People who work alone from a pickup or trailer need to load engines, pumps and gas bottles without a forklift. They need a hand-operated hydraulic jib crane that bolts to the load bed, picks a load from the ground or the bed, swings it round and sets it down. A load must stay where it is when the operator lets go. The crane lives outdoors in rain and road salt. It is used a few times a day, and two people fit it.

The maker is a steel fabrication and machining shop building 2,000 cranes a year. Its press brake cannot fold a U that is deeper than it is wide; such a piece needs its own die.

The bed offers eight M12 bolts in two rows 210 mm apart. In each row the outer bolts are 230 mm apart and the inner ones 110 mm.

| Need | Target or limit |
|---|---|
| Rated load, shortest reach | 907 kg (2,000 lb) |
| Rated load, longest reach | 450 kg |
| Proof load | 125% of rating, no yielding |
| Hook radius from the slewing axis, boom level | 0.70 to 1.05 m |
| Boom tip at the top of its travel, shortest reach | at least 1.6 m above the bed |
| Height with the boom folded down | at most 1.7 m above the bed |
| Rated load raised by the boom's movement alone | at least 0.8 m |
| Lowest hook position, boom level, any reach | at least 0.9 m below the bed |
| Hand force, on any control or to push the load round | at most 300 N |
| Boom lowering speed at the hook, control fully open | at most 0.5 m/s |
| Slewing | full circle, parks at least every 90° |
| Mass | at most 90 kg |

---

## What the load does to the crane

907 kg is 8.9 kN at the hook. The hook must reach 0.9 m below the bed, and the boom's tip cannot go there. So the crane needs two lifts: a hydraulic one that moves the boom and a rope that moves the hook. Either may carry the full load, and both must hold it unattended.

The worst tipping moment comes with the boom about level. The worst jack force comes with the boom folded down, where the jack's lever is short.

## Four choices that fix the layout

| Choice | Taken | Alternative at the brief's limits |
|---|---|---|
| Raising the boom | hand-pumped jack, about 225 N | A Tr30×6 screw at 40 kN needs 123 N·m (friction 0.15), or 490 N on a 250 mm crank |
| Raising the hook | geared winch, 195 N before friction | An ungeared drum needs 8,900 × 40/345 = 1,030 N |
| Mast | leans back 19° | An upright mast with a boom for 0.70 m radius lifts the hook only about 0.7 m from 40° below level |
| Swivel | needle bearings | Greased plain bearings drag 2 × 37.5 kN × 0.15 × 32.5 mm = 366 N·m, a push of 520 N at the hook |

The lean puts the boom's hinge 349 mm behind the slewing axis and 1,340 mm above the bed. The hook then hangs 1,049 mm from the hinge but only 700 mm from the axis. The mounting sees 8.9 × 0.70 = 6.2 kN·m. An upright mast with the same boom would load it with 9.3 kN·m.

## Mast, boom and pedestal

The boom is 80 × 4 mm square tube. At the ram's pin it carries 8.9 × 0.774 = 6.9 kN·m, about 250 MPa, or 310 MPa at proof load. S355 yields at 355 MPa. A 70 × 4 mm extension slides inside and is pinned at three holes 175 mm apart. Fully out, 397 mm of it stays in the boom. The ratings are 907, 680 and 450 kg, so the moment falls as the reach grows.

The mast is 90 × 4 mm tube. Its 12 mm flange bolts to the swivel's 15 mm flange, so two people can carry the crane in parts.

The spindle turns in two needle bearings 166 mm apart, loaded with 6.23/0.166 = 37.5 kN each. At 65 mm diameter it sees 231 MPa. A thrust ball bearing under its foot carries the weight. A lock screw enters one of eight holes, so the mast parks every 45°. Three turns free it, and its tip still keeps the spindle from lifting out.

## A jack that runs out of lever

The ram pushes 276 mm from the hinge. With the boom level, the rope's pull behind the hinge helps by a 90 mm lever: 8.9 × (1.049 − 0.090)/0.276 = 31 kN. On a 45 mm bore that is about 195 bar. It rises to about 240 bar at 35° below level, and folded to 50° it reaches about 48 kN. The overload valve opens at 250 bar, or 40 kN. At 220 bar it would open at 1.13 times the rating with the boom level, too soon to raise the proof load. From about 40° downward the jack holds the rated load but cannot raise it; the winch does that.

A 14 mm plunger at 250 bar needs 3.8 kN. The hand pushes 510 mm from the link's pin and the plunger sits 30 mm from it, so the hand gives about 225 N. The price is about 165 strokes for the full 335 mm.

Ball valves trap the oil between strokes. A 0.9 mm orifice under the cylinder limits the sinking speed however far the release screw is opened. Through a 1 mm one the hook would sink at about 0.49 m/s near the bottom, right at the limit; the smaller hole passes 0.81 times as much, which gives 0.4 m/s.

## A winch that holds itself

A 6 mm rope breaking at 31 kN gives a factor of 3.5. It runs inside the boom over sheaves of 12 rope diameters. The drum holds 3.7 m in two layers. Gears of 17 and 90 teeth and a 345 mm crank bring the hand force to 195 N, or about 245 N at an assumed 80% efficiency.

The crank's hub is threaded on the shaft. The load screws it tight against a ratchet between two friction rings, and a pawl holds the ratchet. Cranking backward eases the clamp and lowers the load.

When the boom is more than 32° below level, a roller in the mast's head keeps the rope off the steel.

## Materials and what each process asks

| Pieces | Material | Process and its demand |
|---|---|---|
| Base, ribs, flanges, lugs | S355 | laser-cut, welded; jack and ram pivots drilled after welding |
| Mast, boom, extension | S355 square tube | sawn, drilled; rope slots with round corners |
| Pedestal tube | S355 | turned; bearing seats bored after welding |
| Spindle | 42CrMo4 | turned, welded with preheat, journals hardened and ground |
| Head fork | S235 | folded: 112 mm wide, 80 mm deep, within the press brake's limit |
| Winch frame | S355 | a U deeper than its width, so formed in a die; bearing holes reamed in line |
| Jack base | ductile iron | sand cast with 1.1° to 1.5° draft; straight drilled oil ways, plugged |
| Cylinder | S355 | honed, threaded at both ends |
| Ram, plunger | shaft steel, C45 | ground, hard-chromed |
| Pinion, drum gear | 16MnCr5, C45 | hobbed, hardened; the gear is screwed on, not welded |
| Sheaves, brake disc, drum axle | C45 | turned, zinc-plated |
| Winch cover | DC01 | drawn |
| Rating plate | stainless steel | laser-cut and engraved; riveted on after coating |
| Grips | PP, TPE | moulded |

Welded outer parts are powder-coated, with fits and threads masked. The spindle with its flange is painted, and the drum is zinc-plated.

## Bought parts

Bearings, lined bushes, friction rings, seals, valve balls, rope, hook, clips, rivets and screws are standard items. The three pivot bolts have short threads, so plain shank bears in both lugs.

## Order of assembly

1. Weld and coat the structures.
2. Fit the bearings and spindle in the pedestal, bolt on the mast, fit the lock screw, rivet on the rating plate.
3. Hang the boom with its heel sheave.
4. Build the jack, fill it, set and cap the overload valve, then pin it between mast and boom.
5. Fit the tip sheave in the extension, slide it in and pin it.
6. Build and test the winch on the bench, then bolt it on.
7. Reeve the rope from the tip, clamp its plain end to the drum and proof-load the crane.

## Check against the brief

| Target | Verdict |
|---|---|
| 907 kg, shortest reach | Met by the winch at every angle, the boom at about 250 of 355 MPa; the jack raises it only from 35° below level upward |
| 450 kg, longest reach | Met: 4.6 kN·m at the mounting, less than at shortest reach; the extension at the boom's mouth sees 4.41 × 0.53 = 2.3 kN·m, about 115 of 355 MPa |
| 125% proof load | To be tested; the boom at the ram's pin is the critical place, estimated at 310 MPa |
| Radius 0.70 to 1.05 m | Met: 0.70 m retracted, 0.70 + 2 × 0.175 = 1.05 m fully out |
| Tip at least 1.6 m high | Met: 1.92 m where the rope leaves |
| Folded height at most 1.7 m | Met: 1.49 m |
| Boom lift at least 0.8 m | Met: about 1.0 m from 35° below level, where the jack needs 240 bar and the valve opens at 250; 0.8 m takes only about 215 bar, from 22° below |
| Hook 0.9 m below the bed | Met: about 1.1 m at longest reach, with three turns left on the drum |
| Hand force at most 300 N | Pump about 225 N, crank about 245 N by calculation; these and the push to slew to be tested |
| Lowering at most 0.5 m/s | 0.2 m/s level, about 0.4 m/s near the bottom by calculation; to be tested |
| Full circle, parks every 90° | Met: every 45° |
| Mass at most 90 kg | Missed: estimated 98 kg, to be weighed |
| Eight M12 bolts | Met: 14 mm holes in rows 210 mm apart, at 230 and 110 mm |
| Load stays when let go | Winch by calculation: each ring grips with 0.4 × 22 = 8.8 N·m per kN of clamp, and the thread tightens at about 1.6; wet rings, and the jack's leakage at 302 bar folded, to be tested |
| Rain, road salt, daily use | Not shown: gears, ratchet, pawl, pump barrel, pump pins and the crank grip's screw are only blackened and need a rust-proof coating, then a salt-spray test; fatigue of the boom's welds to be worked out |

The reach is paid for in steel. A boom 153 mm shorter would load the mounting with only 4.9 kN·m, but its hook would hang at 0.55 m and miss the brief. At 0.70 m a 15 mm base plate would see about 380 MPa at a rib's toe under proof load, past the 355 MPa at which it yields. The 20 mm plate sees 380 × (15/20)² = 214 MPa and weighs 3 kg more. The longer boom and extension add nearly as much again, so the crane is 8 kg over its limit. Will the buyer accept that in a crane carried in parts?

Two limits stand on the rating plate, on the mast's crank side. The overload valve does not sense the reach: with the boom level it opens at 1.29 times the rating retracted, but at 1.9 times fully out. It also guards only the pump. Nothing stops an overload on the winch, and fully out twice the rating cranks no harder than 907 kg does retracted, so the plate gives the load for each pin hole. That prevents nothing: 900 kg there puts 8.8 × 1.124 = 9.9 kN·m on the boom, about 360 MPa, past yield. This stays open: the winch needs a limiter that follows the reach, or the buyer must agree to the plate alone.

The model below is the 98 kg crane, with nothing yet taken off to reach 90 kg. Its release waits for the buyer's answer.

design.py (build123d, millimetres) builds the pieces and their assembly, and ends with product, the parts list, where each made piece names the folder of its shop programs. Part 1 of 3:

FILE: design.py
"""Bolt-down pickup crane with a long-ram jack and a brake winch: 907 kg retracted, 680 kg in the middle hole, 450 kg fully out."""
from math import acos, atan2, cos, degrees, hypot, pi, radians, sin, sqrt, tan

from build123d import *


# Pedestal
BASE_L, BASE_W, BASE_T = 290, 260, 20
BASE_HOLES, BASE_INNER, BASE_HOLE = (230, 210), 110, 14  # two rows of four M12 bolts of the vehicle; the lock's handle swings between the inner ones
PED_D, PED_FOOT, PED_TOP = 90, 4, 232
RIB_H, RIB_W, RIB_FOOT_H, RIB_FOOT_W = 197, 17, 40, 45
PLATE = 10  # ribs, lugs and winch bracket
PED_SPIGOT, PED_BORE, NIPPLE_Z = 88, 66, 150
SWIVEL_D, SEAT_D, NEEDLE_W, NEEDLE_Z = 65, 78, 25, (32, 198)  # two needle bearings NK 65/25
SEAL_D, SEAL_W = 80, 8  # shaft seal to DIN 3760
THRUST_BORE, THRUST_D, THRUST_H, THRUST_WASHER = 50, 70, 14, 4  # thrust ball bearing 51110
CIRCLIP_Z, CIRCLIP_D, CIRCLIP_T, THRUST_FLOOR = 8.5, 81, 2.5, 4  # groove to DIN 472
THRUST_Z = CIRCLIP_Z + CIRCLIP_T + THRUST_FLOOR
STUB_L, WAIST_D, WAIST_W, WAIST_FILLET, HEAD_D, HEAD_FILLET, HEAD_WELD = 6, 59, 18, 1, 88, 3, 8  # of the spindle
SPINDLE_FOOT, HEAD_Z = THRUST_Z + THRUST_H - STUB_L, PED_TOP + 2
LOCK_HOLES, DOG_D, DOG_L = 8, 12, 5  # the lock screw's dog point parks the mast every 45 degrees
LOCK_Z, LOCK_OUT, LOCK_LEG, LOCK_ROD, LOCK_BEND = 112, 82, 83, 15, 20
LOCK_M, LOCK_PITCH, LOCK_THREAD, LOCK_TIP = 16, 2, 22, WAIST_D / 2 - DOG_L
LOCK_GRIP_D, LOCK_GRIP_BORE, LOCK_GRIP_L, LOCK_GRIP_END = 21, LOCK_ROD - 0.3, 45, 3
LOCK_BEAD = (16, 2)  # the grip stretches over it and stays on

# Mast
FLANGE_Z, FLANGE_D, FLANGE_T, SWIVEL_FLANGE_T = 244, 180, 12, 15
FLANGE_BOLTS, FLANGE_PCD, FLANGE_HOLE = range(30, 360, 60), 150, 13.5  # six M12, by their angles
MAST, MAST_WALL, LEAN, MAST_TOP = 90, 4, 19, 1285
MAST_FOOT = FLANGE_Z + SWIVEL_FLANGE_T + FLANGE_T
MAST_L = (MAST_TOP - MAST_FOOT) / cos(radians(LEAN))
VENT_AT, MAST_HOLE = 908, 12
DRAIN_AT, DRAIN = 4, 10  # on the far side, open down to the flange; the weld stops at it
FORK, FORK_H, FORK_T, FORK_R, FORK_PIN, FORK_CORNER = 112, 80, 8, 10, 55, 5
M12_FIT, M12_HOLE, M16_HOLE, M20_HOLE, LUG_GAP = 12.2, 12.5, 16.5, 20.5, 37
HINGE_BOLT_L, JACK_BOLT_L = 145, 95  # their plain shanks reach 5 past the far cheek
ROLLER_AT, ROLLER_D, ROLLER_L = (-42, -30), 28, 88  # from the hinge; it bends the rope 13 degrees at most, off the fork, as the boom folds
JACK_PIN = (38, 430)
RATING, RATING_AT, RIVET_D, RIVET_L, RIVETS = (60, 80, 1), 500, 4, 10, (-34, 34)  # the rating plate, on the mast's crank side
HINGE = (-MAST_L * sin(radians(LEAN)), MAST_TOP + FORK_PIN)

# Boom: x along it and y across it, from the hinge
BOOM_ANGLE, BOOM_Y = 24.5, 112
BOOM, BOOM_WALL, HEEL, BOOM_END = 80, 4, -66, 869  # tube with its inside seam scarfed
EXT, EXT_WALL, EXT_START, EXT_END = 70, 4, 122, 1135
PIN_X, PIN_PITCH, PIN_D, PIN_HOLE = 248, 175, 13.6, 14.5
SLEEVE_D, SLEEVE_WALL = 20, 3.5  # the tube round an M12 bolt
STOP_X, STOP_SPACER = EXT_START - SLEEVE_D / 2, BOOM - 2 * BOOM_WALL - 0.8
DOUBLER_ENDS, DOUBLER_W, DOUBLER_T = (110, 340), 70, 5  # under the boom, where the ram pushes
RAM_PIN, HEEL_LUG_GAP, HINGE_TUBE_D = (275, 24), 44, 28
HINGE_TUBE_L = FORK - 2 * FORK_T - 2
HEEL_SHEAVE_X, TIP_SHEAVE_X, SHEAVE_DROP, CHAIN_AT = -40, 1013, 11.5, (1066, -7)
SHEAVE_D, SHEAVE_W, SHEAVE_ROOT, GROOVE_R, GROOVE_FLARE = 80, 22, 66, 3.5, 25  # 12 rope diameters on the rope's centre
AXLE_D, BUSH_D, BUSH_L = 20, 23, 20  # sheaves and drum run on wrapped bushes to ISO 3547
KEEPER_GAP, KEEPER_W, KEEPER_ENDS = 2.5, 12, (85, 160)  # over the heel sheave's rim; at the tip the tube's roof is as close
SLOT_W, SLOT_R, TIP_SLOT, HEEL_SLOT = 26, 8, (968, 1105), (HEEL - 20, 4)
SPACER_D, SPACER_WALL, SHEAVE_ROOM = 28, 3.5, SHEAVE_W + 1
HEEL_SPACER, TIP_SPACER = ((tube - 2 * wall - SHEAVE_ROOM - 1) / 2 for tube, wall in ((BOOM, BOOM_WALL), (EXT, EXT_WALL)))
CLIP_AT, CLIP_HOLE = BOOM + 2, 3
ROPE_D = 6

# Jack: z along it from the lower pivot, x toward the pump
BLOCK_FOOT, BLOCK_TOP, BLOCK_R, BLOCK_X, EYE_R, DRAFT = 46, 98, 42, 74, 22, 1.5
CAST_TOP = BLOCK_TOP + 2.5
BORE, CYL_D, FINE, CYL_THREAD = 45, 56, 1.5, 21
CYL_CORE = CYL_D - 1.0825 * FINE  # the thread's core, which also centres the copper ring
FLOOR, SUMP_D, SUMP_H, RING_SEAT, CYL_RING, UNDERCUT = 80, 36, 2, 95, 2, (81, 83.5)
TANK_D, TANK_WALL, TANK_RING, FILL_AT, FILL_HOLE = 75, 2, 1.5, 430, 8  # 640 ml up to the hole, 530 ml for the stroke
NUT_Z, NUT_SPIGOT, NUT_RIM, NUT_HEX, NUT_AF = 586, 18, 12, 14, 55
CYL_L = NUT_Z - FLOOR - CYL_RING - 2  # the top nut stays clear of its end and clamps the reservoir
TANK_L, TANK_BORE = NUT_Z - RING_SEAT - TANK_RING, TANK_D - 2 * TANK_WALL
NUT_SEAL_Z, NUT_GLAND = -8, (TANK_BORE - 4.8, 4)  # an O-ring of 3 mm cord in the reservoir's mouth
RAM_D, RAM_NECK, RAM_STUD, RAM_STUD_L = 36, 30, 20, 23
SHUT_L, STROKE, PISTON_L = 740, 335, 40
STOP_TUBE_D, STOP_TUBE_L = 42, NUT_Z - FLOOR - STROKE - PISTON_L
RAM_EYE = SHUT_L - FLOOR - PISTON_L
CORD, GLAND_W, GLAND_H, BACK_UP = 3.5, 4.7, 3, 1.4  # O-rings of piston and ram, their grooves, and the back-up rings
PISTON_RING, NUT_RING, WIPER_D, WIPER_H, WIPER_LIP = 7, 8, 44, 5, 3
PUMP_X, PUMP_Y, PUMP_ARM, PUMP_BORE, PUMP_DEPTH = 54, 24, 30, 20.5, 20
PLUNGER_D, PLUNGER_L, PLUNGER_TIP, PLUNGER_RING, PLUNGER_GLAND = 14, 78.5, 11, 15, (10.8, 2.7)  # the stroke ends with its tip on the bore's floor
BARREL_THREAD, BARREL_IN, BARREL_OUT, BARREL_AF, BARREL_HEX, COPPER_RING = 22, 14, 30, 24, 10, 1.5  # stud end of ISO 9974
EAR_Z, LINK_L, LINK_W, LINK_T, PUMP_PIN, PUMP_HOLE = 87, 74, 18, 4, 8, 8.2
SOCKET, SOCKET_WALL, SOCKET_ENDS = 28, 3, (-70, 42)
LINK_Z = (SOCKET + LINK_T) / 2 + 0.3
LINK_GRIP, PLUNGER_GRIP = 2 * LINK_Z + LINK_T + 0.4, SOCKET + 0.5
PUMP_POSE, PUMP_DOWN, PUMP_UP = 11, 14, 27
HANDLE_D, HANDLE_WALL, HANDLE_L, HANDLE_IN, HANDLE_SLOT = 21, 4, 520, 10, (5, 10)
PRESSURE_Z, PUMP_Z, TANK_Z, DROP = 72, 65, 53, (30, -13)  # three levels of oil ways, and the hole that joins them to the tank
INLET_D, INLET_PORT, OUTLET_D, OUTLET_PORT, RELIEF_D = 5, 3.5, 9, 7, 5  # the three balls, and two of their ports
RISER_X, ORIFICE = 15, 0.9  # from the pressure way up into the cylinder; the rated load sinks through it at 0.2 m/s
INLET_SEAT, OUTLET_SEAT, RELIEF_SEAT, RELEASE_SEAT = 61, 69, -9.5, -7  # each is reamed, then coined with a ball
RELEASE_BORE, RELEASE_PORT, RELEASE_PITCH, RELEASE_L, RELEASE_RING, RELEASE_THREAD = 9, 3.5, 1.25, 56, 14, (26, 41)
RELEASE_NECK, RELEASE_LIFT, STOP_PIN, STOP_PIN_L = 6, 2 * RELEASE_PITCH, 4, 36  # a pin beside the neck keeps the screw in
RELEASE_PIN_AT, RELEASE_PIN, CYL_VENT_AT, CYL_VENT = RELEASE_L - 6, 4, CYL_L - CYL_THREAD - 8, 4
RELIEF_SPRING, CUP_H = dict(wire=1.8, outer=9, active_coils=4, free_length=17.15, fitted_length=15), 3
RELIEF_PORT, RELIEF_BAR = 2.8, 250  # 154 N of spring on the port; the rated load needs 195 bar with the boom level, 240 at 35 degrees down
RELIEF_SCREW_L, CAP_SEAT_D, CAP_SEAT = 25, 24, 3
POINT = 0.3  # a drill's point, in diameters

# Winch: x toward the mast, y up along it and z toward the crank, from the middle of the drum
DRUM_AT, BRACKET_W, WINCH_ENDS = (-154, 905), 130, (-200, 52)
WINCH_FOOT = -DRUM_AT[0] - MAST / 2 - PLATE
WINCH_BOLTS = [(-178, -22), (-178, 22), (40, 0)]  # the rope pulls on the lower two
SIDE_Z, SIDE_T, SIDE_BEND, SIDE_R, FOOT_HOLE = 50, 5, 7.5, 93, 11
MODULE, GEAR_TEETH, PINION_TEETH, SHIFT, BACKLASH, MESH_ANGLE = 2, 90, 17, 0.3, 0.15, -74
CENTRES = MODULE * (GEAR_TEETH + PINION_TEETH) / 2
DRUM_D, DRUM_W, DRUM_HUB, DRUM_L = 62, 48, 40, 2 * (SIDE_Z - SIDE_T) - 1  # two layers hold 3.7 m of rope
GEAR_Z, GEAR_T, CHEEK_D, CHEEK_T = 21, 20, 150, 4
GEAR_BORE, GEAR_PCD, GEAR_WEB, GEAR_RECESS, GEAR_TAP = 32, 47, 11, 66, 17  # six M8 screws clamp the hardened gear to the barrel
COIL_Z, TAIL_X = GEAR_Z - DRUM_W, (DRUM_D + ROPE_D) / 2
TAIL_SLOT, CLAMP_Y, CLAMP, CLAMP_PITCH = (-4, 28), 44, (34, 16, 6), 20  # the rope's plain end passes the cheek and is clamped outside it
CLAMP_SCREWS = [(TAIL_X + side * CLAMP_PITCH / 2, CLAMP_Y) for side in (-1, 1)]
SHAFT_D, SHAFT_BUSH, SHAFT_START, DISC_Z, SHAFT_THREAD, SHAFT_END, SHAFT_TIP = 20, 25, -54, 52.5, 16, 101, 16
PINION_Z, PINION_W, PINION_HUB, PINION_HUB_L, PINION_PIN = 19.5, 24, 28, 16, 8
BRAKE_D, DISC_T, DISC_SPIGOT, LINING_T, THIN = 60, 5.5, 28, 2, 6  # THIN: ratchet, pawl and spring seat
RATCHET_Z = DISC_Z + DISC_T + LINING_T
BRAKE_NUT_Z, BRAKE_NUT_T, BRAKE_NUT_D, CRANK_BORE = RATCHET_Z + THIN + LINING_T, 10, 38, 30
DISC_L, LINING_WEAR, BRAKE_PLAY = 20, 2.5, 1
RATCHET_TEETH, RATCHET_TIP, RATCHET_ROOT, BRAKE_ANGLE = 16, 38, 33, -9
PAWL_PIVOT, PAWL_HOLE, STUD_HOLE, SPRING_FOOT, NIB = (-43, 38), 12, 10, (-8, 47), 5
PAWL_SPRING = dict(wire=0.9, outer=10, active_coils=6, free_length=27, fitted_length=20)
COVER_R, COVER_SMALL_R, COVER_H, COVER_T, COVER_BEND, POST_AT = 84, 46, 23, 1.2, 5, (10, 28)
COVER_GAP, POST_H = 0.3, COVER_H - COVER_T  # the cover is screwed to the drum axle and a post, with its rim just clear of the frame
CRANK_Z, CRANK_L, CRANK_W, CRANK_T, CRANK_EYE, CRANK_ANGLE = 88, 345, 25, 8, 50, -102
GRIP_L, GRIP_D, GRIP_BORE, GRIP_DRAFT = 99.5, 21, 12.5, 0.5

# Hook and load
EYE_Z, EYE_DROP, HOOK_DROP, RING_DROP = 873, 83, 160, 199
WEIGHT_TOP, WEIGHT_FOOT, WEIGHT_H, WEIGHT_DROP, WEIGHT_TURN = 172, 213, 195, 47, 62.5

E_CLIP = {6: (12, 0.7), 9: (18.5, 1.1), 12: (23, 1.3)}  # DIN 6799: outside and thickness, by the groove
UP = (Align.CENTER, Align.CENTER, Align.MIN)
X, Y, Z = Vector(1, 0, 0), Vector(0, 1, 0), Vector(0, 0, 1)


def polar(r, angle):
    return r * cos(radians(angle)), r * sin(radians(angle))


def spot(frame, *at):
    return (frame * Pos(*at)).position


def way(frame, direction):
    return spot(frame, direction) - frame.position


def seat(shoulder, chamber, port, ball=0):
    """How far along its hole a valve's ball sits on the edge of its port, from the chamber's drilled shoulder."""
    return shoulder + POINT * (chamber - port) - sqrt(max(ball**2 - port**2, 0)) / 2


PINION_AT = polar(CENTRES, MESH_ANGLE)
PAWL_AT = spot(Pos(PINION_AT) * Rot(Z=BRAKE_ANGLE), *PAWL_PIVOT)
SOCKET_SLOT = tuple(side * (PLUNGER_D + SOCKET * sin(radians(a))) / 2 / cos(radians(a)) for side, a in ((-1, PUMP_DOWN + 4), (1, PUMP_UP)))  # its rear end stops the upstroke
NEEDLE_TIP = seat(RELEASE_SEAT, RELEASE_BORE, RELEASE_PORT) + (RELEASE_PORT - 2) / 2 / tan(radians(30))
RELEASE_LAND, RELEASE_SHOULDER, STOP_PIN_X = RELEASE_BORE - 0.1, RELEASE_RING + 3, (RELEASE_NECK + STOP_PIN) / 2 + 0.1
STOP_PIN_AT = (DROP[0] + STOP_PIN_X, NEEDLE_TIP - RELEASE_SHOULDER - RELEASE_LIFT - sqrt(STOP_PIN**2 / 4 - (STOP_PIN_X - RELEASE_LAND / 2) ** 2), BLOCK_TOP)

# Holes of the jack base: mouth, direction, and (diameter, depth) of each drill; then thread, pitch and depth of the tap
OIL_WAYS = [
    ((PUMP_X, PUMP_Y, BLOCK_TOP), -Z, [(PUMP_BORE, PUMP_DEPTH), (6, BLOCK_TOP - PUMP_Z + 1)], (BARREL_THREAD, FINE, 17)),  # pump
    ((PUMP_X, 0, BLOCK_TOP), -Z, [(10.2, BLOCK_TOP - OUTLET_SEAT), (OUTLET_PORT, BLOCK_TOP - INLET_SEAT), (INLET_PORT, BLOCK_TOP - TANK_Z)], (12, 1.75, 23)),  # check valves
    ((PUMP_X, -BLOCK_R, PUMP_Z), Y, [(10.2, BLOCK_R + RELIEF_SEAT), (RELIEF_PORT, BLOCK_R + PUMP_Y)], (12, 1.75, 20)),  # overload valve
    ((DROP[0], -BLOCK_R, PRESSURE_Z), Y, [(10.75, 19), (RELEASE_BORE, BLOCK_R + RELEASE_SEAT), (RELEASE_PORT, BLOCK_R)], (12, RELEASE_PITCH, 16)),  # release valve
    ((BLOCK_X, 0, PRESSURE_Z), -X, [(7, 12), (5, BLOCK_X - RISER_X + 1)], (8, 1, 10.5)),  # outlet valve to cylinder
    ((BLOCK_X, DROP[1], PUMP_Z - 2), -X, [(5, BLOCK_X - DROP[0] + 1)], (6, 1, 10)),  # overload valve to tank
    ((BLOCK_X, 0, TANK_Z), -X, [(5, BLOCK_X - DROP[0] + 1)], (6, 1, 10)),  # tank to inlet valve
    ((DROP[0], BLOCK_R, TANK_Z), -Y, [(5, 12), (4.5, BLOCK_R - DROP[1])], (6, 1, 10)),  # from the far side, so that it ends short of the stop pin's hole
    ((*DROP, RING_SEAT), -Z, [(4, RING_SEAT - TANK_Z)], None),
    ((RISER_X, 0, FLOOR - SUMP_H), -Z, [(3, 1), (ORIFICE, FLOOR - SUMP_H - PRESSURE_Z - 1)], None),
]


# Features that many pieces share


def steps(z, *sections, mode=Mode.ADD):
    """Round sections (diameter, length), one after the other along Z from z."""
    for d, length in sections:
        with Locations((0, 0, z)):
            Cylinder(d / 2, length, align=UP, mode=mode)
        z += length


def bores(z, *sections):
    steps(z, *sections, mode=Mode.SUBTRACT)


def hole(at, along, d, depth, point=False):
    with Locations(Plane(at, z_dir=along)):
        Cylinder(d / 2, depth, align=UP, mode=Mode.SUBTRACT)
    if point:
        with Locations(Plane(Vector(at) + along * depth, z_dir=along)):
            Cone(d / 2, 0, POINT * d, align=UP, mode=Mode.SUBTRACT)


def rims(part, *places):
    """The round edges at (diameter, z)."""
    return [e for e in part.edges().filter_by(GeomType.CIRCLE) for d, z in places if abs(2 * e.radius - d) + abs(e.arc_center.Z - z) < 0.01]


def bevel(part, size, *places):
    chamfer(rims(part, *places), size)


def box_section(size, wall):
    RectangleRounded(size, size, 2 * wall)
    RectangleRounded(size - 2 * wall, size - 2 * wall, wall, mode=Mode.SUBTRACT)


def outline(*corners):
    Polygon(*[tuple(corner)[:2] for corner in corners], align=None)


def holes(d, *centres):
    with Locations(*centres):
        Circle(d / 2, mode=Mode.SUBTRACT)


def tangent(point, centre, r, side):
    """Where a line from the point touches the circle; side 1 is anticlockwise from the point."""
    reach = Vector(point) - Vector(centre)
    return Vector(centre) + reach.normalized().rotate(Axis.Z, side * degrees(acos(r / reach.length))) * r


def teardrop(r, small_r, centre):
    """A circle about the origin and a smaller one, joined by their tangents."""
    out = [Vector(centre).normalized().rotate(Axis.Z, s * degrees(acos((r - small_r) / hypot(*centre)))) for s in (-1, 1)]
    Circle(r)
    with Locations(centre):
        Circle(small_r)
    outline(out[0] * r, Vector(centre) + out[0] * small_r, Vector(centre) + out[1] * small_r, out[1] * r)


def make_tube(d, wall, length):
    with BuildPart() as p:
        steps(0, (d, length))
        bores(0, (d - 2 * wall, length))
    return p.part


def make_ring(d, bore, t):
    return make_tube(d, (d - bore) / 2, t)


def make_bush(bore, d, length, collar_d, collar_t):
    with BuildPart() as p:
        steps(-length, (d, length), (collar_d, collar_t))
        bores(-length, (bore, length + collar_t))
        bevel(p, 0.5, (d, -length), (bore, -length), (bore, collar_t))
    return p.part


def make_clip_pin(d, grip, groove):
    """A headed pin, its grip about z = 0, with a groove to DIN 6799."""
    width, top = E_CLIP[groove][1] + 0.05, grip / 2 + 2.5
    with BuildPart() as p:
        steps(-grip / 2 - width - 3, (min(d, groove + 4), 3), (groove, width), (d, grip), (d + 5, 2.5))
        bevel(p, 1, (d + 5, top))
    return p.part


def gear_radii(teeth, shift):
    """Root and tip."""
    return MODULE * (teeth / 2 + shift - 1.25), MODULE * (teeth / 2 + shift + 1)


def gear_outline(teeth, shift):
    """20 degree involute teeth, the first on +X."""
    (root, tip), angle = gear_radii(teeth, shift), radians(20)
    base = MODULE * teeth / 2 * cos(angle)
    half = lambda r: degrees((pi / 2 + 2 * shift * tan(angle) - BACKLASH / MODULE) / teeth + tan(angle) - angle - tan(acos(base / r)) + acos(base / r))
    start = max(base, root + 0.3 * MODULE)
    radii = [start + (tip - start) * k / 4 for k in range(5)]
    foot = half(start) + degrees(0.25 * MODULE / root)
    with BuildSketch() as s:
        with BuildLine():
            for a in (360 * k / teeth for k in range(teeth)):
                for side in (-1, 1):
                    flank = Spline([polar(r, a + side * half(r)) for r in radii])
                    TangentArc(flank @ 0, polar(root, a + side * foot), tangent=-(flank % 0))
                RadiusArc(polar(tip, a - half(tip)), polar(tip, a + half(tip)), -tip)
                RadiusArc(polar(root, a + foot), polar(root, a + 360 / teeth - foot), -root)
        make_face()
    return s.sketch


# Pedestal


def make_base_plate():
    with BuildPart() as p:
        with BuildSketch():
            RectangleRounded(BASE_L, BASE_W, 6)
            holes(PED_SPIGOT + 0.5, (0, 0))
            holes(BASE_HOLE, *[(i * span / 2, k * BASE_HOLES[1] / 2) for span in (BASE_HOLES[0], BASE_INNER) for i in (-1, 1) for k in (-1, 1)])
        extrude(amount=BASE_T)
    return p.part


def make_pedestal_tube():
    low, high = NEEDLE_Z[0] + NEEDLE_W, NEEDLE_Z[1]
    with BuildPart() as p:
        steps(PED_FOOT, (PED_SPIGOT, BASE_T - PED_FOOT), (PED_D, PED_TOP - BASE_T))
        bores(PED_FOOT, (SEAT_D, low - PED_FOOT), (PED_BORE, high - low), (SEAT_D, NEEDLE_W), (SEAL_D, PED_TOP - high - NEEDLE_W))
        bores(CIRCLIP_Z, (CIRCLIP_D, CIRCLIP_T + 0.15))
        hole((0, 0, LOCK_Z), -Y, LOCK_M, PED_D)
        hole((0, 0, NIPPLE_Z), Y, 6, PED_D)
    return p.part

def make_rib():
    with BuildPart() as p:
        with BuildSketch() as s:
            outline((0, 6), (6, 0), (RIB_FOOT_W, 0), (RIB_FOOT_W, 12), (RIB_W, RIB_FOOT_H), (RIB_W, RIB_H), (0, RIB_H))
            fillet(s.vertices().group_by(Axis.X)[2].sort_by(Axis.Y)[0], 20)
        extrude(amount=PLATE / 2, both=True)
    return p.part


def make_thrust_cup():  # carries the thrust bearing, and its rim keeps the lower needle bearing up
    rim = NEEDLE_Z[0] - THRUST_Z - 0.1
    with BuildPart() as p:
        steps(-THRUST_FLOOR, (SEAT_D - 0.2, THRUST_FLOOR + rim))
        bores(0, (THRUST_D + 0.02, THRUST_WASHER), (THRUST_D + 2, rim - THRUST_WASHER))
        bevel(p, 0.5, (SEAT_D - 0.2, rim))
    return p.part

def make_lock_screw():
    with BuildPart() as p:
        with BuildLine():
            FilletPolyline((0, 0, 0), (0, 0, LOCK_OUT - LOCK_TIP), (0, -LOCK_LEG, LOCK_OUT - LOCK_TIP), radius=LOCK_BEND)
        with BuildSketch():
            Circle(LOCK_ROD / 2)
        sweep()
        steps(0, (LOCK_M, LOCK_THREAD))
        add(make_ring(LOCK_M + 1, DOG_D, DOG_L), mode=Mode.SUBTRACT)
        with Locations(Plane((0, -LOCK_LEG, LOCK_OUT - LOCK_TIP), z_dir=Y)):
            steps(0, LOCK_BEAD)
    return p.part


def make_lock_grip():
    with BuildPart() as p:
        steps(-LOCK_GRIP_END, (LOCK_GRIP_D, LOCK_GRIP_L))
        fillet(p.edges().sort_by(Axis.Z)[0], 3)
        bores(0, (LOCK_GRIP_BORE, LOCK_GRIP_L))
    return p.part


# Mast


LOCK_SEATS = [((*polar(WAIST_D / 2, a), LOCK_Z), -Vector(polar(1, a))) for a in range(0, 360, 360 // LOCK_HOLES)]
FLANGE_HOLES = [polar(FLANGE_PCD / 2, a) for a in FLANGE_BOLTS]


def make_spindle(stock=0):  # stock is left on the journals until they are ground
    d, shoulder, head = SWIVEL_D - 0.02 + 2 * stock, SPINDLE_FOOT + STUB_L, HEAD_Z - stock
    low, high, top = LOCK_Z - WAIST_W / 2, LOCK_Z + WAIST_W / 2, FLANGE_Z + SWIVEL_FLANGE_T - 1
    with BuildPart() as p:
        steps(SPINDLE_FOOT, (THRUST_BORE, STUB_L), (d, low - shoulder), (WAIST_D, WAIST_W), (d, head - high), (HEAD_D, top - head))
        fillet(rims(p, (d, head)), HEAD_FILLET - stock)
        fillet(rims(p, (WAIST_D, low), (WAIST_D, high)), WAIST_FILLET)
        bevel(p, 1, (THRUST_BORE, SPINDLE_FOOT))
        bevel(p, 1 + stock, (d, shoulder), (d, high))
        bevel(p, HEAD_WELD, (HEAD_D, top))  # takes the upper weld, below the flange's face
        for at, along in LOCK_SEATS:
            hole(at, along, DOG_D + 0.5, DOG_L + 0.5, point=True)
    return p.part


def make_flange(thickness=FLANGE_T, bore=0):
    with BuildPart() as p:
        with BuildSketch():
            Circle(FLANGE_D / 2)
            holes(FLANGE_HOLE, *FLANGE_HOLES)
            if bore:
                holes(bore, (0, 0))
        extrude(amount=thickness)
    return p.part


def make_swivel_flange():
    return make_flange(SWIVEL_FLANGE_T, HEAD_D + 0.4)


def make_mast():
    with BuildPart() as p:
        with BuildSketch(Plane.XZ.offset(MAST)):
            box_section(MAST, MAST_WALL)
        extrude(amount=-MAST_L - 2 * MAST)
        for y, keep in ((0, Keep.TOP), (MAST_L, Keep.BOTTOM)):
            split(bisect_by=Plane((0, y, 0), z_dir=polar(1, 90 - LEAN)), keep=keep)
        hole((0, VENT_AT, 0), X, MAST_HOLE, MAST)
        hole((0, DRAIN_AT, 0), -Z, DRAIN, MAST)
        for y in RIVETS:
            hole((0, RATING_AT + y, 0), Z, RIVET_D, MAST)
        for y, z in WINCH_BOLTS:  # room for the tips of the winch bolts
            hole((0, DRUM_AT[1] + y, z), -X, MAST_HOLE, MAST)
    return p.part


FORK_HOLES = [((0, 0), M16_HOLE), (ROLLER_AT, M12_HOLE)]


def make_head_fork():
    with BuildPart() as p:
        with BuildSketch(Plane.YZ) as s:
            Rectangle(FORK, FORK_H, align=(Align.CENTER, Align.MIN))
            fillet(s.vertices().group_by(Axis.Y)[0], FORK_R + FORK_T)
            with Locations((0, FORK_T)):
                RectangleRounded(FORK - 2 * FORK_T, 2 * FORK_H, FORK_R, align=(Align.CENTER, Align.MIN), mode=Mode.SUBTRACT)
        extrude(amount=FORK / 2, both=True)
        fillet(p.edges().filter_by(Axis.Y).group_by(Axis.Z)[-1], FORK_CORNER)
        for (x, z), d in FORK_HOLES:
            hole((x, -FORK, FORK_PIN + z), Y, d, 2 * FORK)
    return p.part


def make_guide_roller():
    return make_ring(ROLLER_D, M12_FIT, ROLLER_L)


def make_roller_axle():
    return make_clip_pin(12, FORK + 0.5, 9)


def make_jack_lug():
    on_mast = lambda y: (MAST / 2 / cos(radians(LEAN)) - (JACK_PIN[1] + y - MAST_FOOT) * tan(radians(LEAN)) - JACK_PIN[0], y)
    with BuildPart() as p:
        with BuildSketch() as s:
            outline(on_mast(25), on_mast(-110), Vector(on_mast(-110)) + polar(8, LEAN), (29, -15), (29, 25))
            fillet(s.vertices().group_by(Axis.X)[-1], 15)
            holes(M20_HOLE, (0, 0))
        extrude(amount=PLATE / 2, both=True)
    return p.part


def make_rating_plate():  # engraved with the load for each pin hole, and that the overload valve neither senses the reach nor guards the winch
    with BuildPart() as p:
        with BuildSketch():
            RectangleRounded(*RATING[:2], 4)
            holes(RIVET_D, *[(0, y) for y in RIVETS])
        extrude(amount=RATING[2])
    return p.part


def make_winch_bracket():
    with BuildPart() as p:
        with BuildSketch():
            with Locations((sum(WINCH_ENDS) / 2, 0)):
                RectangleRounded(WINCH_ENDS[1] - WINCH_ENDS[0], BRACKET_W, 5)
            holes(10, *WINCH_BOLTS)
        extrude(amount=PLATE)
    return p.part


# Boom


def make_boom_tube(size, wall, ends, slot, cross_holes):
    with BuildPart() as p:
        with BuildSketch(Plane.YZ.offset(ends[0])):
            box_section(size, wall)
        extrude(amount=ends[1] - ends[0])
        with BuildSketch(Plane.XZ):
            with Locations((sum(slot) / 2, 0)):
                RectangleRounded(slot[1] - slot[0], SLOT_W, SLOT_R)
        extrude(amount=size, mode=Mode.SUBTRACT)
        for x, y, d in cross_holes:
            hole((x, y, -size), Z, d, 2 * size)
    return p.part


BOOM_HOLES = [(HEEL_SHEAVE_X, -SHEAVE_DROP, M20_HOLE), (STOP_X, 0, M12_HOLE), *[(PIN_X + k * PIN_PITCH, 0, PIN_HOLE) for k in range(3)]]
EXT_HOLES = [(PIN_X, 0, PIN_HOLE), (TIP_SHEAVE_X, -SHEAVE_DROP, M20_HOLE), (*CHAIN_AT, M12_HOLE)]


def make_boom():
    return make_boom_tube(BOOM, BOOM_WALL, (HEEL, BOOM_END), HEEL_SLOT, BOOM_HOLES)


def make_extension():
    return make_boom_tube(EXT, EXT_WALL, (EXT_START, EXT_END), TIP_SLOT, EXT_HOLES)


def make_lug(r, bore, *corners):
    """An eye about the origin; the corners run anticlockwise round the rest."""
    with BuildPart() as p:
        with BuildSketch():
            Circle(r)
            outline(tangent(corners[0], (0, 0), r, -1), *corners, tangent(corners[-1], (0, 0), r, 1))
            holes(bore, (0, 0))
        extrude(amount=PLATE / 2, both=True)
    return p.part


def make_heel_lug():
    top = BOOM_Y - BOOM / 2
    return make_lug(26, HINGE_TUBE_D + 0.3, (26, top), (HEEL, top), (HEEL, 30))


def make_ram_lug():
    top = BOOM_Y - BOOM / 2 - DOUBLER_T - RAM_PIN[1]
    return make_lug(25, M20_HOLE, (32, top), (-32, top))


def make_doubler():
    with BuildPart() as p:
        with BuildSketch():
            with Locations((sum(DOUBLER_ENDS) / 2, 0)):
                RectangleRounded(DOUBLER_ENDS[1] - DOUBLER_ENDS[0], DOUBLER_W, 15)
        extrude(amount=DOUBLER_T)
    return p.part


def make_stop_spacer():
    return make_tube(SLEEVE_D, SLEEVE_WALL, STOP_SPACER)


def make_hinge_tube():
    with BuildPart() as p:
        add(make_ring(HINGE_TUBE_D, M16_HOLE, HINGE_TUBE_L))
        hole((0, 0, HINGE_TUBE_L / 2), X, 6, HINGE_TUBE_D)  # for a grease nipple
    return p.part


def make_rope_keeper():
    r, roof = SHEAVE_D / 2 + KEEPER_GAP, BOOM / 2 - BOOM_WALL + SHEAVE_DROP
    with BuildPart() as p:
        with BuildSketch():
            Circle(r + KEEPER_W)
            holes(2 * r, (0, 0))
            with Locations((0, roof)):
                Rectangle(4 * r, r, align=(Align.CENTER, Align.MIN), mode=Mode.SUBTRACT)
            Polygon((0, 0), *[polar(2 * r, a) for a in KEEPER_ENDS], align=None, mode=Mode.INTERSECT)
        extrude(amount=PLATE / 2, both=True)
    return p.part


def make_extension_pin():
    d, length = PIN_D, CLIP_AT + 8
    with BuildPart() as p:
        steps(-length, (d, length), (20, 4))
        bevel(p, 1, (d, -length), (20, 4))
        hole((0, -d, -CLIP_AT), Y, CLIP_HOLE, 2 * d)
    return p.part


def make_heel_axle():
    return make_clip_pin(AXLE_D, BOOM + 1, 12)


def make_tip_axle():
    return make_clip_pin(AXLE_D, EXT + 1, 12)


def make_sheave():
    centre = Vector(SHEAVE_ROOT / 2 + GROOVE_R, 0)
    side = centre + polar(GROOVE_R, 90 + GROOVE_FLARE)
    lip = side + polar(10, GROOVE_FLARE)
    with BuildPart() as p:
        steps(-SHEAVE_W / 2, (SHEAVE_D, SHEAVE_W))
        bores(-SHEAVE_W / 2, (BUSH_D, SHEAVE_W))
        bevel(p, 1, (SHEAVE_D, -SHEAVE_W / 2), (SHEAVE_D, SHEAVE_W / 2))
        with BuildSketch(Plane.XZ):
            with Locations(centre):
                Circle(GROOVE_R)
            outline(side, (side.X, -side.Y), (lip.X, -lip.Y), lip)
        revolve(mode=Mode.SUBTRACT)
    return p.part


def make_heel_spacer():
    return make_tube(SPACER_D, SPACER_WALL, HEEL_SPACER)


def make_tip_spacer():
    return make_tube(SPACER_D, SPACER_WALL, TIP_SPACER)


# Jack


def jack_casting():
    """The jack base as cast, with stock on its top face."""
    with BuildPart() as eye:
        with BuildSketch(Plane.XY.offset(BLOCK_FOOT)):
            Rectangle(4 * EYE_R, LUG_GAP - 1.5)
        extrude(amount=-BLOCK_FOOT - EYE_R - 1, taper=1.1)
        with BuildSketch(Plane.XZ):
            Circle(EYE_R)
            corners = (EYE_R + 6, BLOCK_FOOT), (-EYE_R - 6, BLOCK_FOOT)
            outline(tangent(corners[0], (0, 0), EYE_R, -1), *corners, tangent(corners[1], (0, 0), EYE_R, 1))
        extrude(amount=LUG_GAP, both=True, mode=Mode.INTERSECT)
    with BuildPart() as p:
        with BuildSketch(Plane.XY.offset(CAST_TOP)) as block:
            Circle(BLOCK_R)
            Rectangle(BLOCK_X, 2 * BLOCK_R, align=(Align.MIN, Align.CENTER))
            fillet(block.vertices().group_by(Axis.X)[-1], 5)
        extrude(amount=BLOCK_FOOT - CAST_TOP, taper=DRAFT)
        fillet(p.edges().group_by(Axis.Z)[0], 3)
        add(eye.part)
        fillet(p.faces().filter_by(Plane.XY).sort_by(Axis.Z)[0].inner_wires()[0].edges(), 3)
        with BuildSketch(Plane.XY.offset(CAST_TOP)):
            with Locations((PUMP_X, PUMP_Y + PUMP_ARM - 4)):
                RectangleRounded(SOCKET - 2, 32, 4)  # ear for the links
        extrude(amount=EAR_Z - 11 - CAST_TOP, taper=DRAFT)
        fillet([e for e in p.edges() if e.is_interior and e.center().Y > BLOCK_R - 2], 2)
    return p.part


def make_jack_base():
    with BuildPart() as p:
        add(jack_casting())
        split(bisect_by=Plane.XY.offset(BLOCK_TOP), keep=Keep.BOTTOM)
        bores(FLOOR - SUMP_H, (SUMP_D, SUMP_H), (CYL_CORE, UNDERCUT[0] - FLOOR), (CYL_D + 0.5, UNDERCUT[1] - UNDERCUT[0]),
              (CYL_D, RING_SEAT - UNDERCUT[1]), (TANK_D + 0.4, BLOCK_TOP - RING_SEAT))
        hole((0, -LUG_GAP, 0), Y, M20_HOLE, 2 * LUG_GAP)
        hole((PUMP_X + SOCKET, PUMP_Y + PUMP_ARM, EAR_Z), -X, PUMP_HOLE, 2 * SOCKET)
        hole(STOP_PIN_AT, -Z, STOP_PIN, STOP_PIN_L + 2)
        hole((*STOP_PIN_AT[:2], BLOCK_FOOT), Z, STOP_PIN + 1, BLOCK_TOP - BLOCK_FOOT - STOP_PIN_L, point=True)  # to drive the pin out
        hole((PUMP_X, -BLOCK_R, PUMP_Z), Y, CAP_SEAT_D, CAP_SEAT)
        for at, along, drills, tap in OIL_WAYS:
            for d, depth in drills:
                hole(at, along, d, depth, point=True)
            if tap:
                hole(at, along, tap[0], tap[2])
    return p.part


def make_cylinder():
    with BuildPart() as p:
        steps(0, (CYL_D, CYL_L))
        bores(0, (BORE, CYL_L))
        bevel(p, 1, (CYL_D, 0), (CYL_D, CYL_L), (BORE, 0))  # the piston enters at the foot, so its seal never crosses the vent
        hole((0, 0, CYL_VENT_AT), X, CYL_VENT, CYL_D)  # the rod side breathes into the tank
    return p.part


def make_reservoir():
    with BuildPart() as p:
        add(make_tube(TANK_D, TANK_WALL, TANK_L))
        bevel(p, 0.8, (TANK_BORE, TANK_L))
        hole((0, 0, FILL_AT), Y, FILL_HOLE, TANK_D)
    return p.part


def make_top_nut():
    top, spigot = NUT_RIM + NUT_HEX, TANK_BORE - 0.4
    with BuildPart() as p:
        with BuildSketch(Plane.XY.offset(NUT_RIM)):
            RegularPolygon(NUT_AF / 2, 6, major_radius=False)
        extrude(amount=NUT_HEX)
        steps(-NUT_SPIGOT, (spigot, NUT_SPIGOT), (TANK_D, NUT_RIM))
        bores(-NUT_SPIGOT, (CYL_D, NUT_SPIGOT - 3), (CYL_D + 0.5, 3), (RAM_D, top - WIPER_H), (WIPER_D, WIPER_H))
        bevel(p, 1, (spigot, -NUT_SPIGOT), (RAM_D, 0))
        bevel(p, 3, (TANK_D, NUT_RIM))
        bores(NUT_RING - GLAND_W / 2, (RAM_D + 2 * GLAND_H, GLAND_W))
        add(Pos(0, 0, NUT_SEAL_Z - NUT_GLAND[1] / 2) * make_ring(TANK_D, *NUT_GLAND), mode=Mode.SUBTRACT)
    return p.part


def make_ram():
    d, top = RAM_D - 0.1, RAM_EYE + EYE_R
    with BuildPart() as p:
        steps(-RAM_STUD_L, (RAM_STUD, RAM_STUD_L - 3), (RAM_STUD - 2.4, 3), (RAM_NECK - 0.2, STOP_TUBE_L), (d, top - STOP_TUBE_L))
        bevel(p, 1.2, (RAM_STUD, -RAM_STUD_L), (RAM_NECK - 0.2, 0))
        bevel(p, 2, (d, top))
        hole((0, -RAM_D, RAM_EYE), Y, M20_HOLE, 2 * RAM_D)
    return p.part


def make_stop_tube():  # ends the stroke while the piston is still well below the guide
    return make_ring(STOP_TUBE_D, RAM_NECK, STOP_TUBE_L)


def make_piston():
    d, land = BORE - 0.1, PISTON_RING - GLAND_W / 2
    with BuildPart() as p:
        steps(0, (d, land), (BORE - 2 * GLAND_H, GLAND_W + BACK_UP), (d, PISTON_L - land - GLAND_W - BACK_UP))
        bevel(p, 1, (d, PISTON_L))
        bevel(p, 2, (d, 0))  # clears the copper ring
        hole((0, 0, PISTON_L), -Z, RAM_STUD - FINE, RAM_STUD_L + 7, point=True)
        hole((0, 0, PISTON_L), -Z, RAM_STUD, RAM_STUD_L + 3)
    return p.part


def make_pump_barrel():
    with BuildPart() as p:
        with BuildSketch(Plane.XY.offset(BARREL_OUT - BARREL_HEX)):
            RegularPolygon(BARREL_AF / 2, 6, major_radius=False)
        extrude(amount=BARREL_HEX)
        steps(-BARREL_IN, (BARREL_THREAD, BARREL_IN - 3), (BARREL_THREAD - 2.2, 3), (BARREL_AF + 5, BARREL_OUT - BARREL_HEX))
        bores(-BARREL_IN, (PLUNGER_D, BARREL_IN + BARREL_OUT))
        bevel(p, 1, (BARREL_THREAD, -BARREL_IN), (PLUNGER_D, BARREL_OUT))
    return p.part


def make_plunger():
    d, (root, width), top = PLUNGER_D - 0.04, PLUNGER_GLAND, PLUNGER_L + 7
    cone, land = POINT * (d - PLUNGER_TIP), PLUNGER_RING - width / 2
    with BuildPart() as p:
        Cone(PLUNGER_TIP / 2, d / 2, cone, align=UP)
        steps(cone, (d, land - cone), (root, width + BACK_UP), (d, top - land - width - BACK_UP))
        bevel(p, 1, (d, top))
        hole((-d, 0, PLUNGER_L), X, PUMP_HOLE, 2 * d)
    return p.part


def make_plunger_pin():
    return make_clip_pin(PUMP_PIN, PLUNGER_GRIP, 6)


def make_link_pin():
    return make_clip_pin(PUMP_PIN, LINK_GRIP, 6)


def make_lever_socket():
    with BuildPart() as p:
        with BuildSketch(Plane.XZ.offset(-SOCKET_ENDS[0])):
            box_section(SOCKET, SOCKET_WALL)
        extrude(amount=SOCKET_ENDS[0] - SOCKET_ENDS[1])
        with BuildSketch():
            with Locations((0, sum(SOCKET_SLOT) / 2)):
                SlotOverall(SOCKET_SLOT[1] - SOCKET_SLOT[0], PLUNGER_D + 1, rotation=90)
        extrude(amount=-SOCKET, mode=Mode.SUBTRACT)
        for y in (0, PUMP_ARM):
            hole((-SOCKET, y, 0), X, PUMP_HOLE, 2 * SOCKET)
    return p.part

def make_pump_link():
    with BuildPart() as p:
        with BuildSketch():
            SlotCenterPoint((LINK_L / 2, 0), (0, 0), LINK_W)
            holes(PUMP_HOLE + 0.1, (0, 0), (LINK_L, 0))
        extrude(amount=LINK_T / 2, both=True)
    return p.part


def make_pump_handle():
    with BuildPart() as p:
        add(make_tube(HANDLE_D, HANDLE_WALL, HANDLE_L))
        with BuildSketch(Plane.XZ):  # the slotted end turns the release screw
            Rectangle(HANDLE_SLOT[0], 2 * HANDLE_SLOT[1])
        extrude(amount=HANDLE_D, both=True, mode=Mode.SUBTRACT)
    return p.part


def make_release_screw():
    land, cone, (start, end) = RELEASE_LAND, 1.5 / tan(radians(30)), RELEASE_THREAD
    with BuildPart() as p:
        Cone(1, 2.5, cone, align=UP)
        steps(cone, (5, RELEASE_RING - 2.5 - cone), (land, 1.5), (RELEASE_BORE - 2.4, 2), (land, RELEASE_SHOULDER - RELEASE_RING - 1),
              (RELEASE_NECK, start - RELEASE_SHOULDER), (12, end - start), (9, RELEASE_L - end))
        bevel(p, 0.8, (12, start), (12, end), (9, RELEASE_L))
        hole((-10, 0, RELEASE_PIN_AT), X, RELEASE_PIN, 20)
    return p.part

def make_spring(outer, wire, fitted_length, **_):
    return make_tube(outer, wire, fitted_length)


def make_spring_cup():
    with BuildPart() as p:
        steps(0, (RELIEF_SPRING["outer"], CUP_H), (5, 4))
        Cone(RELIEF_D / 2, 0, POINT * RELIEF_D, align=UP, mode=Mode.SUBTRACT)
    return p.part


def make_overload_spring():
    return make_spring(**RELIEF_SPRING)


# Winch


def side_outline():
    """The flat of one side of the frame, up to its bend."""
    corners = [(WINCH_FOOT - SIDE_T - SIDE_BEND, y) for y in WINCH_ENDS]
    knee = (0, WINCH_ENDS[0] + 28)
    with BuildSketch() as s:
        Circle(SIDE_R)
        outline(tangent(knee, (0, 0), SIDE_R, -1), knee, *corners, tangent(corners[1], (0, 0), SIDE_R, 1))
        split(bisect_by=Plane.YZ.offset(corners[0][0]), keep=Keep.BOTTOM)
        fillet(s.vertices().sort_by_distance(Vector(knee))[0], 20)
    return s.sketch


FRAME_SEATS, FRAME_STUDS = [((0, 0), AXLE_D + 0.1), (PINION_AT, SHAFT_BUSH)], [tuple(PAWL_AT)[:2], POST_AT]


def make_winch_frame():
    with BuildPart() as p:
        with BuildSketch(Plane.XZ.offset(-WINCH_ENDS[0])):
            with BuildLine():
                bend = JernArc((WINCH_FOOT - SIDE_T - SIDE_BEND, SIDE_Z - SIDE_T / 2), X, SIDE_BEND + SIDE_T / 2, -90)
                Line(bend @ 1, (WINCH_FOOT - SIDE_T / 2, 0))
            trace(line_width=SIDE_T)
        extrude(amount=WINCH_ENDS[1] - WINCH_ENDS[0], dir=Y)
        extrude(Pos(0, 0, SIDE_Z) * side_outline(), SIDE_T, dir=-Z)
        mirror(about=Plane.XY)
        for y, z in WINCH_BOLTS:
            hole((WINCH_FOOT, y, z), -X, FOOT_HOLE, SIDE_T)
        for at, d in FRAME_SEATS:
            hole((*at, SIDE_Z), -Z, d, 2 * SIDE_Z)
        for at in FRAME_STUDS:
            hole((*at, SIDE_Z), -Z, STUD_HOLE, SIDE_T)
    return p.part


def cover_form(inset, foot=COVER_GAP):
    """The cover's outside, or with an inset of its thickness its inside."""
    with BuildPart() as p:
        with BuildSketch(Plane.XY.offset(foot)):
            teardrop(COVER_R - inset, COVER_SMALL_R - inset, PINION_AT)
        extrude(amount=COVER_H - inset - foot)
        fillet(p.edges().group_by(Axis.Z)[-1], COVER_BEND + COVER_T - inset)
    return p.part


COVER_HOLES = [((0, 0), 11), (PINION_AT, BRAKE_D + 3), (POST_AT, 6)]


def make_cover():
    with BuildPart() as p:
        add(cover_form(0))
        add(cover_form(COVER_T), mode=Mode.SUBTRACT)
        for at, d in COVER_HOLES:
            hole(at, Z, d, COVER_H)
    return p.part


def make_cover_post():
    with BuildPart() as p:
        steps(1 - SIDE_T, (STUD_HOLE - 0.2, SIDE_T - 1), (14, POST_H))
        hole((0, 0, POST_H), -Z, 4.2, 13, point=True)
        hole((0, 0, POST_H), -Z, 5, 10)
    return p.part


def make_drum_axle():
    grip, width, top = 2 * SIDE_Z + 0.5, E_CLIP[12][1] + 0.05, SIDE_Z + POST_H
    with BuildPart() as p:
        steps(SIDE_Z - grip - width - 3, (16, 3), (12, width), (AXLE_D, grip), (AXLE_D + 5, POST_H))
        hole((0, 0, top), -Z, 8.5, 22, point=True)
        hole((0, 0, top), -Z, 10, 18)
    return p.part


GEAR_SCREWS = [polar(GEAR_PCD / 2, a) for a in range(0, 360, 60)]


def make_drum_barrel():
    hub, spigot = DRUM_HUB - 0.2, GEAR_BORE - 0.12
    with BuildPart() as p:
        steps(-DRUM_L / 2, (hub, DRUM_L / 2 + COIL_Z), (DRUM_D, DRUM_W), (spigot, DRUM_L / 2 - GEAR_Z))
        bores(-DRUM_L / 2, (BUSH_D, DRUM_L))
        bevel(p, 0.5, (hub, -DRUM_L / 2), (spigot, DRUM_L / 2))
        for at in GEAR_SCREWS:
            hole((*at, GEAR_Z), -Z, 6.8, GEAR_TAP + 4, point=True)
            hole((*at, GEAR_Z), -Z, 8, GEAR_TAP)
    return p.part


def make_drum_cheek():
    with BuildPart() as p:
        with BuildSketch():
            Circle(CHEEK_D / 2)
            holes(DRUM_HUB, (0, 0))
            holes(6.6, *CLAMP_SCREWS)
            with Locations((TAIL_X, sum(TAIL_SLOT) / 2)):
                SlotOverall(TAIL_SLOT[1] - TAIL_SLOT[0], ROPE_D + 1, rotation=90, mode=Mode.SUBTRACT)
        extrude(amount=CHEEK_T)
    return p.part


def make_rope_clamp():
    with BuildPart() as p:
        with BuildSketch():
            with Locations((TAIL_X, CLAMP_Y)):
                RectangleRounded(*CLAMP[:2], 4)
            holes(6, *CLAMP_SCREWS)
        extrude(amount=CLAMP[2])
    return p.part


def make_drum_gear():
    with BuildPart() as p:
        extrude(gear_outline(GEAR_TEETH, -SHIFT), GEAR_T, dir=Z)
        bores(0, (GEAR_BORE, GEAR_WEB), (GEAR_RECESS, GEAR_T - GEAR_WEB))
        fillet(rims(p, (GEAR_RECESS, GEAR_WEB)), 1)
        bevel(p, 0.5, (GEAR_BORE, 0))
        for at in GEAR_SCREWS:
            hole(at, Z, 8.4, GEAR_WEB)
    return p.part


def make_pinion():
    with BuildPart() as p:
        extrude(gear_outline(PINION_TEETH, SHIFT), PINION_W, dir=Z)
        steps(-PINION_HUB_L, (PINION_HUB, PINION_HUB_L))
        fillet(rims(p, (PINION_HUB, 0)), 0.8)
        bores(-PINION_HUB_L, (SHAFT_D, PINION_HUB_L + PINION_W))
        hole((0, -PINION_HUB, -PINION_HUB_L / 2), Y, PINION_PIN, 2 * PINION_HUB)
    return p.part


def make_winch_shaft():
    d = SHAFT_D - 0.06
    with BuildPart() as p:
        steps(SHAFT_START, (d, DISC_Z - SHAFT_START), (13, 3.5), (SHAFT_THREAD, SHAFT_END - DISC_Z - 3.5), (7.7, 2.5), (10, SHAFT_TIP - 2.5))
        bevel(p, 1, (d, SHAFT_START), (SHAFT_THREAD, SHAFT_END), (10, SHAFT_END + SHAFT_TIP))
        hole((0, -d, PINION_Z - PINION_HUB_L / 2), Y, PINION_PIN, 2 * d)
    return p.part


def make_shaft_bush():
    return make_bush(SHAFT_D + 0.06, SHAFT_BUSH + 0.07, SIDE_T + 1, 32, 2)  # the bore closes as it is pressed in


BRAKE_NUT_L, BRAKE_RECESS = SHAFT_END - BRAKE_PLAY - BRAKE_NUT_Z, DISC_Z + DISC_L + LINING_WEAR - BRAKE_NUT_Z


def make_brake_disc():
    with BuildPart() as p:
        steps(0, (BRAKE_D, DISC_T), (DISC_SPIGOT - 0.3, DISC_L - DISC_T))
        bores(0, (SHAFT_THREAD, DISC_L))
        bevel(p, 0.5, (BRAKE_D, 0), (DISC_SPIGOT - 0.3, DISC_L))
    return p.part


def make_ratchet():
    with BuildPart() as p:
        with BuildSketch():
            tooth = ((RATCHET_TIP, -2), (RATCHET_TIP, 0), (RATCHET_ROOT, 0))
            outline(*[polar(r, 90 + a + 360 * k / RATCHET_TEETH) for k in range(RATCHET_TEETH) for r, a in tooth])
            holes(DISC_SPIGOT, (0, 0))
        extrude(amount=THIN)
    return p.part


def make_brake_nut():
    neck = CRANK_Z - BRAKE_NUT_Z
    with BuildPart() as p:
        steps(0, (BRAKE_D, BRAKE_NUT_T), (BRAKE_NUT_D, neck - BRAKE_NUT_T), (CRANK_BORE - 0.2, BRAKE_NUT_L - neck))
        bores(0, (DISC_SPIGOT + 0.5, BRAKE_RECESS), (SHAFT_THREAD, BRAKE_NUT_L))
        bevel(p, 0.5, (BRAKE_D, BRAKE_NUT_T))
    return p.part


def make_pawl():
    (x, y), top = PAWL_PIVOT, SPRING_FOOT[1]
    with BuildPart() as p:
        with BuildSketch():
            outline((-0.4, RATCHET_ROOT + 0.3), (-0.8, top), (x, top), (x, y - 5), (-14, RATCHET_TIP - 1))
            with Locations(PAWL_PIVOT):
                Circle(12)
            with Locations(SPRING_FOOT):
                Rectangle(NIB, 8)
            holes(PAWL_HOLE, PAWL_PIVOT)
        extrude(amount=THIN)
    return p.part


STUD_CLIP = RATCHET_Z + THIN - SIDE_Z + 0.3


def make_pawl_stud():
    collar = RATCHET_Z - SIDE_Z - 0.1
    with BuildPart() as p:
        steps(1 - SIDE_T, (STUD_HOLE - 0.2, SIDE_T - 1), (18, collar), (PAWL_HOLE - 0.3, STUD_CLIP - collar), (9, 1.15), (PAWL_HOLE - 0.3, 2.5))
    return p.part


def make_pawl_spring():
    return make_spring(**PAWL_SPRING)


def make_spring_seat():
    with BuildPart() as p:
        with BuildSketch():
            Rectangle(14, RATCHET_Z + THIN - SIDE_Z + 4, align=Align.MIN)
            with Locations((0, RATCHET_Z + THIN / 2 - SIDE_Z)):
                Rectangle(8, NIB)
        extrude(amount=THIN / 2, both=True)
    return p.part


def make_crank():
    with BuildPart() as p:
        with BuildSketch() as s:
            SlotCenterPoint((CRANK_L / 2, 0), (0, 0), CRANK_W)
            Circle(CRANK_EYE / 2)
            fillet(s.vertices().filter_by_position(Axis.X, 1, CRANK_EYE).filter_by(lambda v: abs(v.Y) > 1), 30)
            holes(CRANK_BORE, (0, 0))
            holes(10, (CRANK_L, 0))
        extrude(amount=CRANK_T)
    return p.part


def make_crank_grip():
    with BuildPart() as p:
        flare = GRIP_L * tan(radians(GRIP_DRAFT))
        Cone(GRIP_D / 2, GRIP_D / 2 + flare, GRIP_L, align=UP)
        Cone(GRIP_BORE / 2, GRIP_BORE / 2 + flare, GRIP_L, align=UP, mode=Mode.SUBTRACT)
        fillet(p.edges().filter_by(GeomType.CIRCLE).sort_by(SortBy.RADIUS)[-2], 2)
    return p.part


# Bought parts

HEX = {10: (16, 6.4, 8.4, 11.4), 12: (18, 7.5, 10.8, 14.4), 16: (24, 10, 14.8, 19.6), 20: (30, 12.5, 18, 24)}  # flats, head, nut, lock nut
HV = {16: (27, 10, 28), 20: (32, 13, 33)}  # EN 14399-4: flats, head, and its short thread


def make_hexagon(flats, height):
    with BuildPart() as p:
        with BuildSketch():
            RegularPolygon(flats / 2, 6, major_radius=False)
        extrude(amount=height)
        Cone(flats / 2 + 1.7 * height, flats / 2, height, align=UP, mode=Mode.INTERSECT)
    return p.part


def make_bolt(d, length, heads=HEX):
    with BuildPart() as p:
        add(make_hexagon(*heads[d][:2]))
        steps(-length, (d, length))
        bevel(p, 0.6, (d, -length))
    return p.part


def make_nut(d, height, collar=0):
    with BuildPart() as p:
        add(make_hexagon(HEX[d][0], height))
        if collar:
            steps(0, (0.94 * HEX[d][0], collar))
        bores(0, (d, height + collar))
    return p.part


def make_cap_nut():
    with BuildPart() as p:
        add(make_hexagon(HEX[12][0], 9.6))
        steps(0, (17, 15.5))
        with Locations((0, 0, 15.5)):
            Sphere(8.5)
        bores(0, (12, 14.4))
    return p.part


def make_nipple():
    with BuildPart() as p:
        add(make_hexagon(7, 3))
        steps(-5.5, (6, 5.5), (4.5, 6))
        with Locations((0, 0, 7)):
            Sphere(3.25)
    return p.part
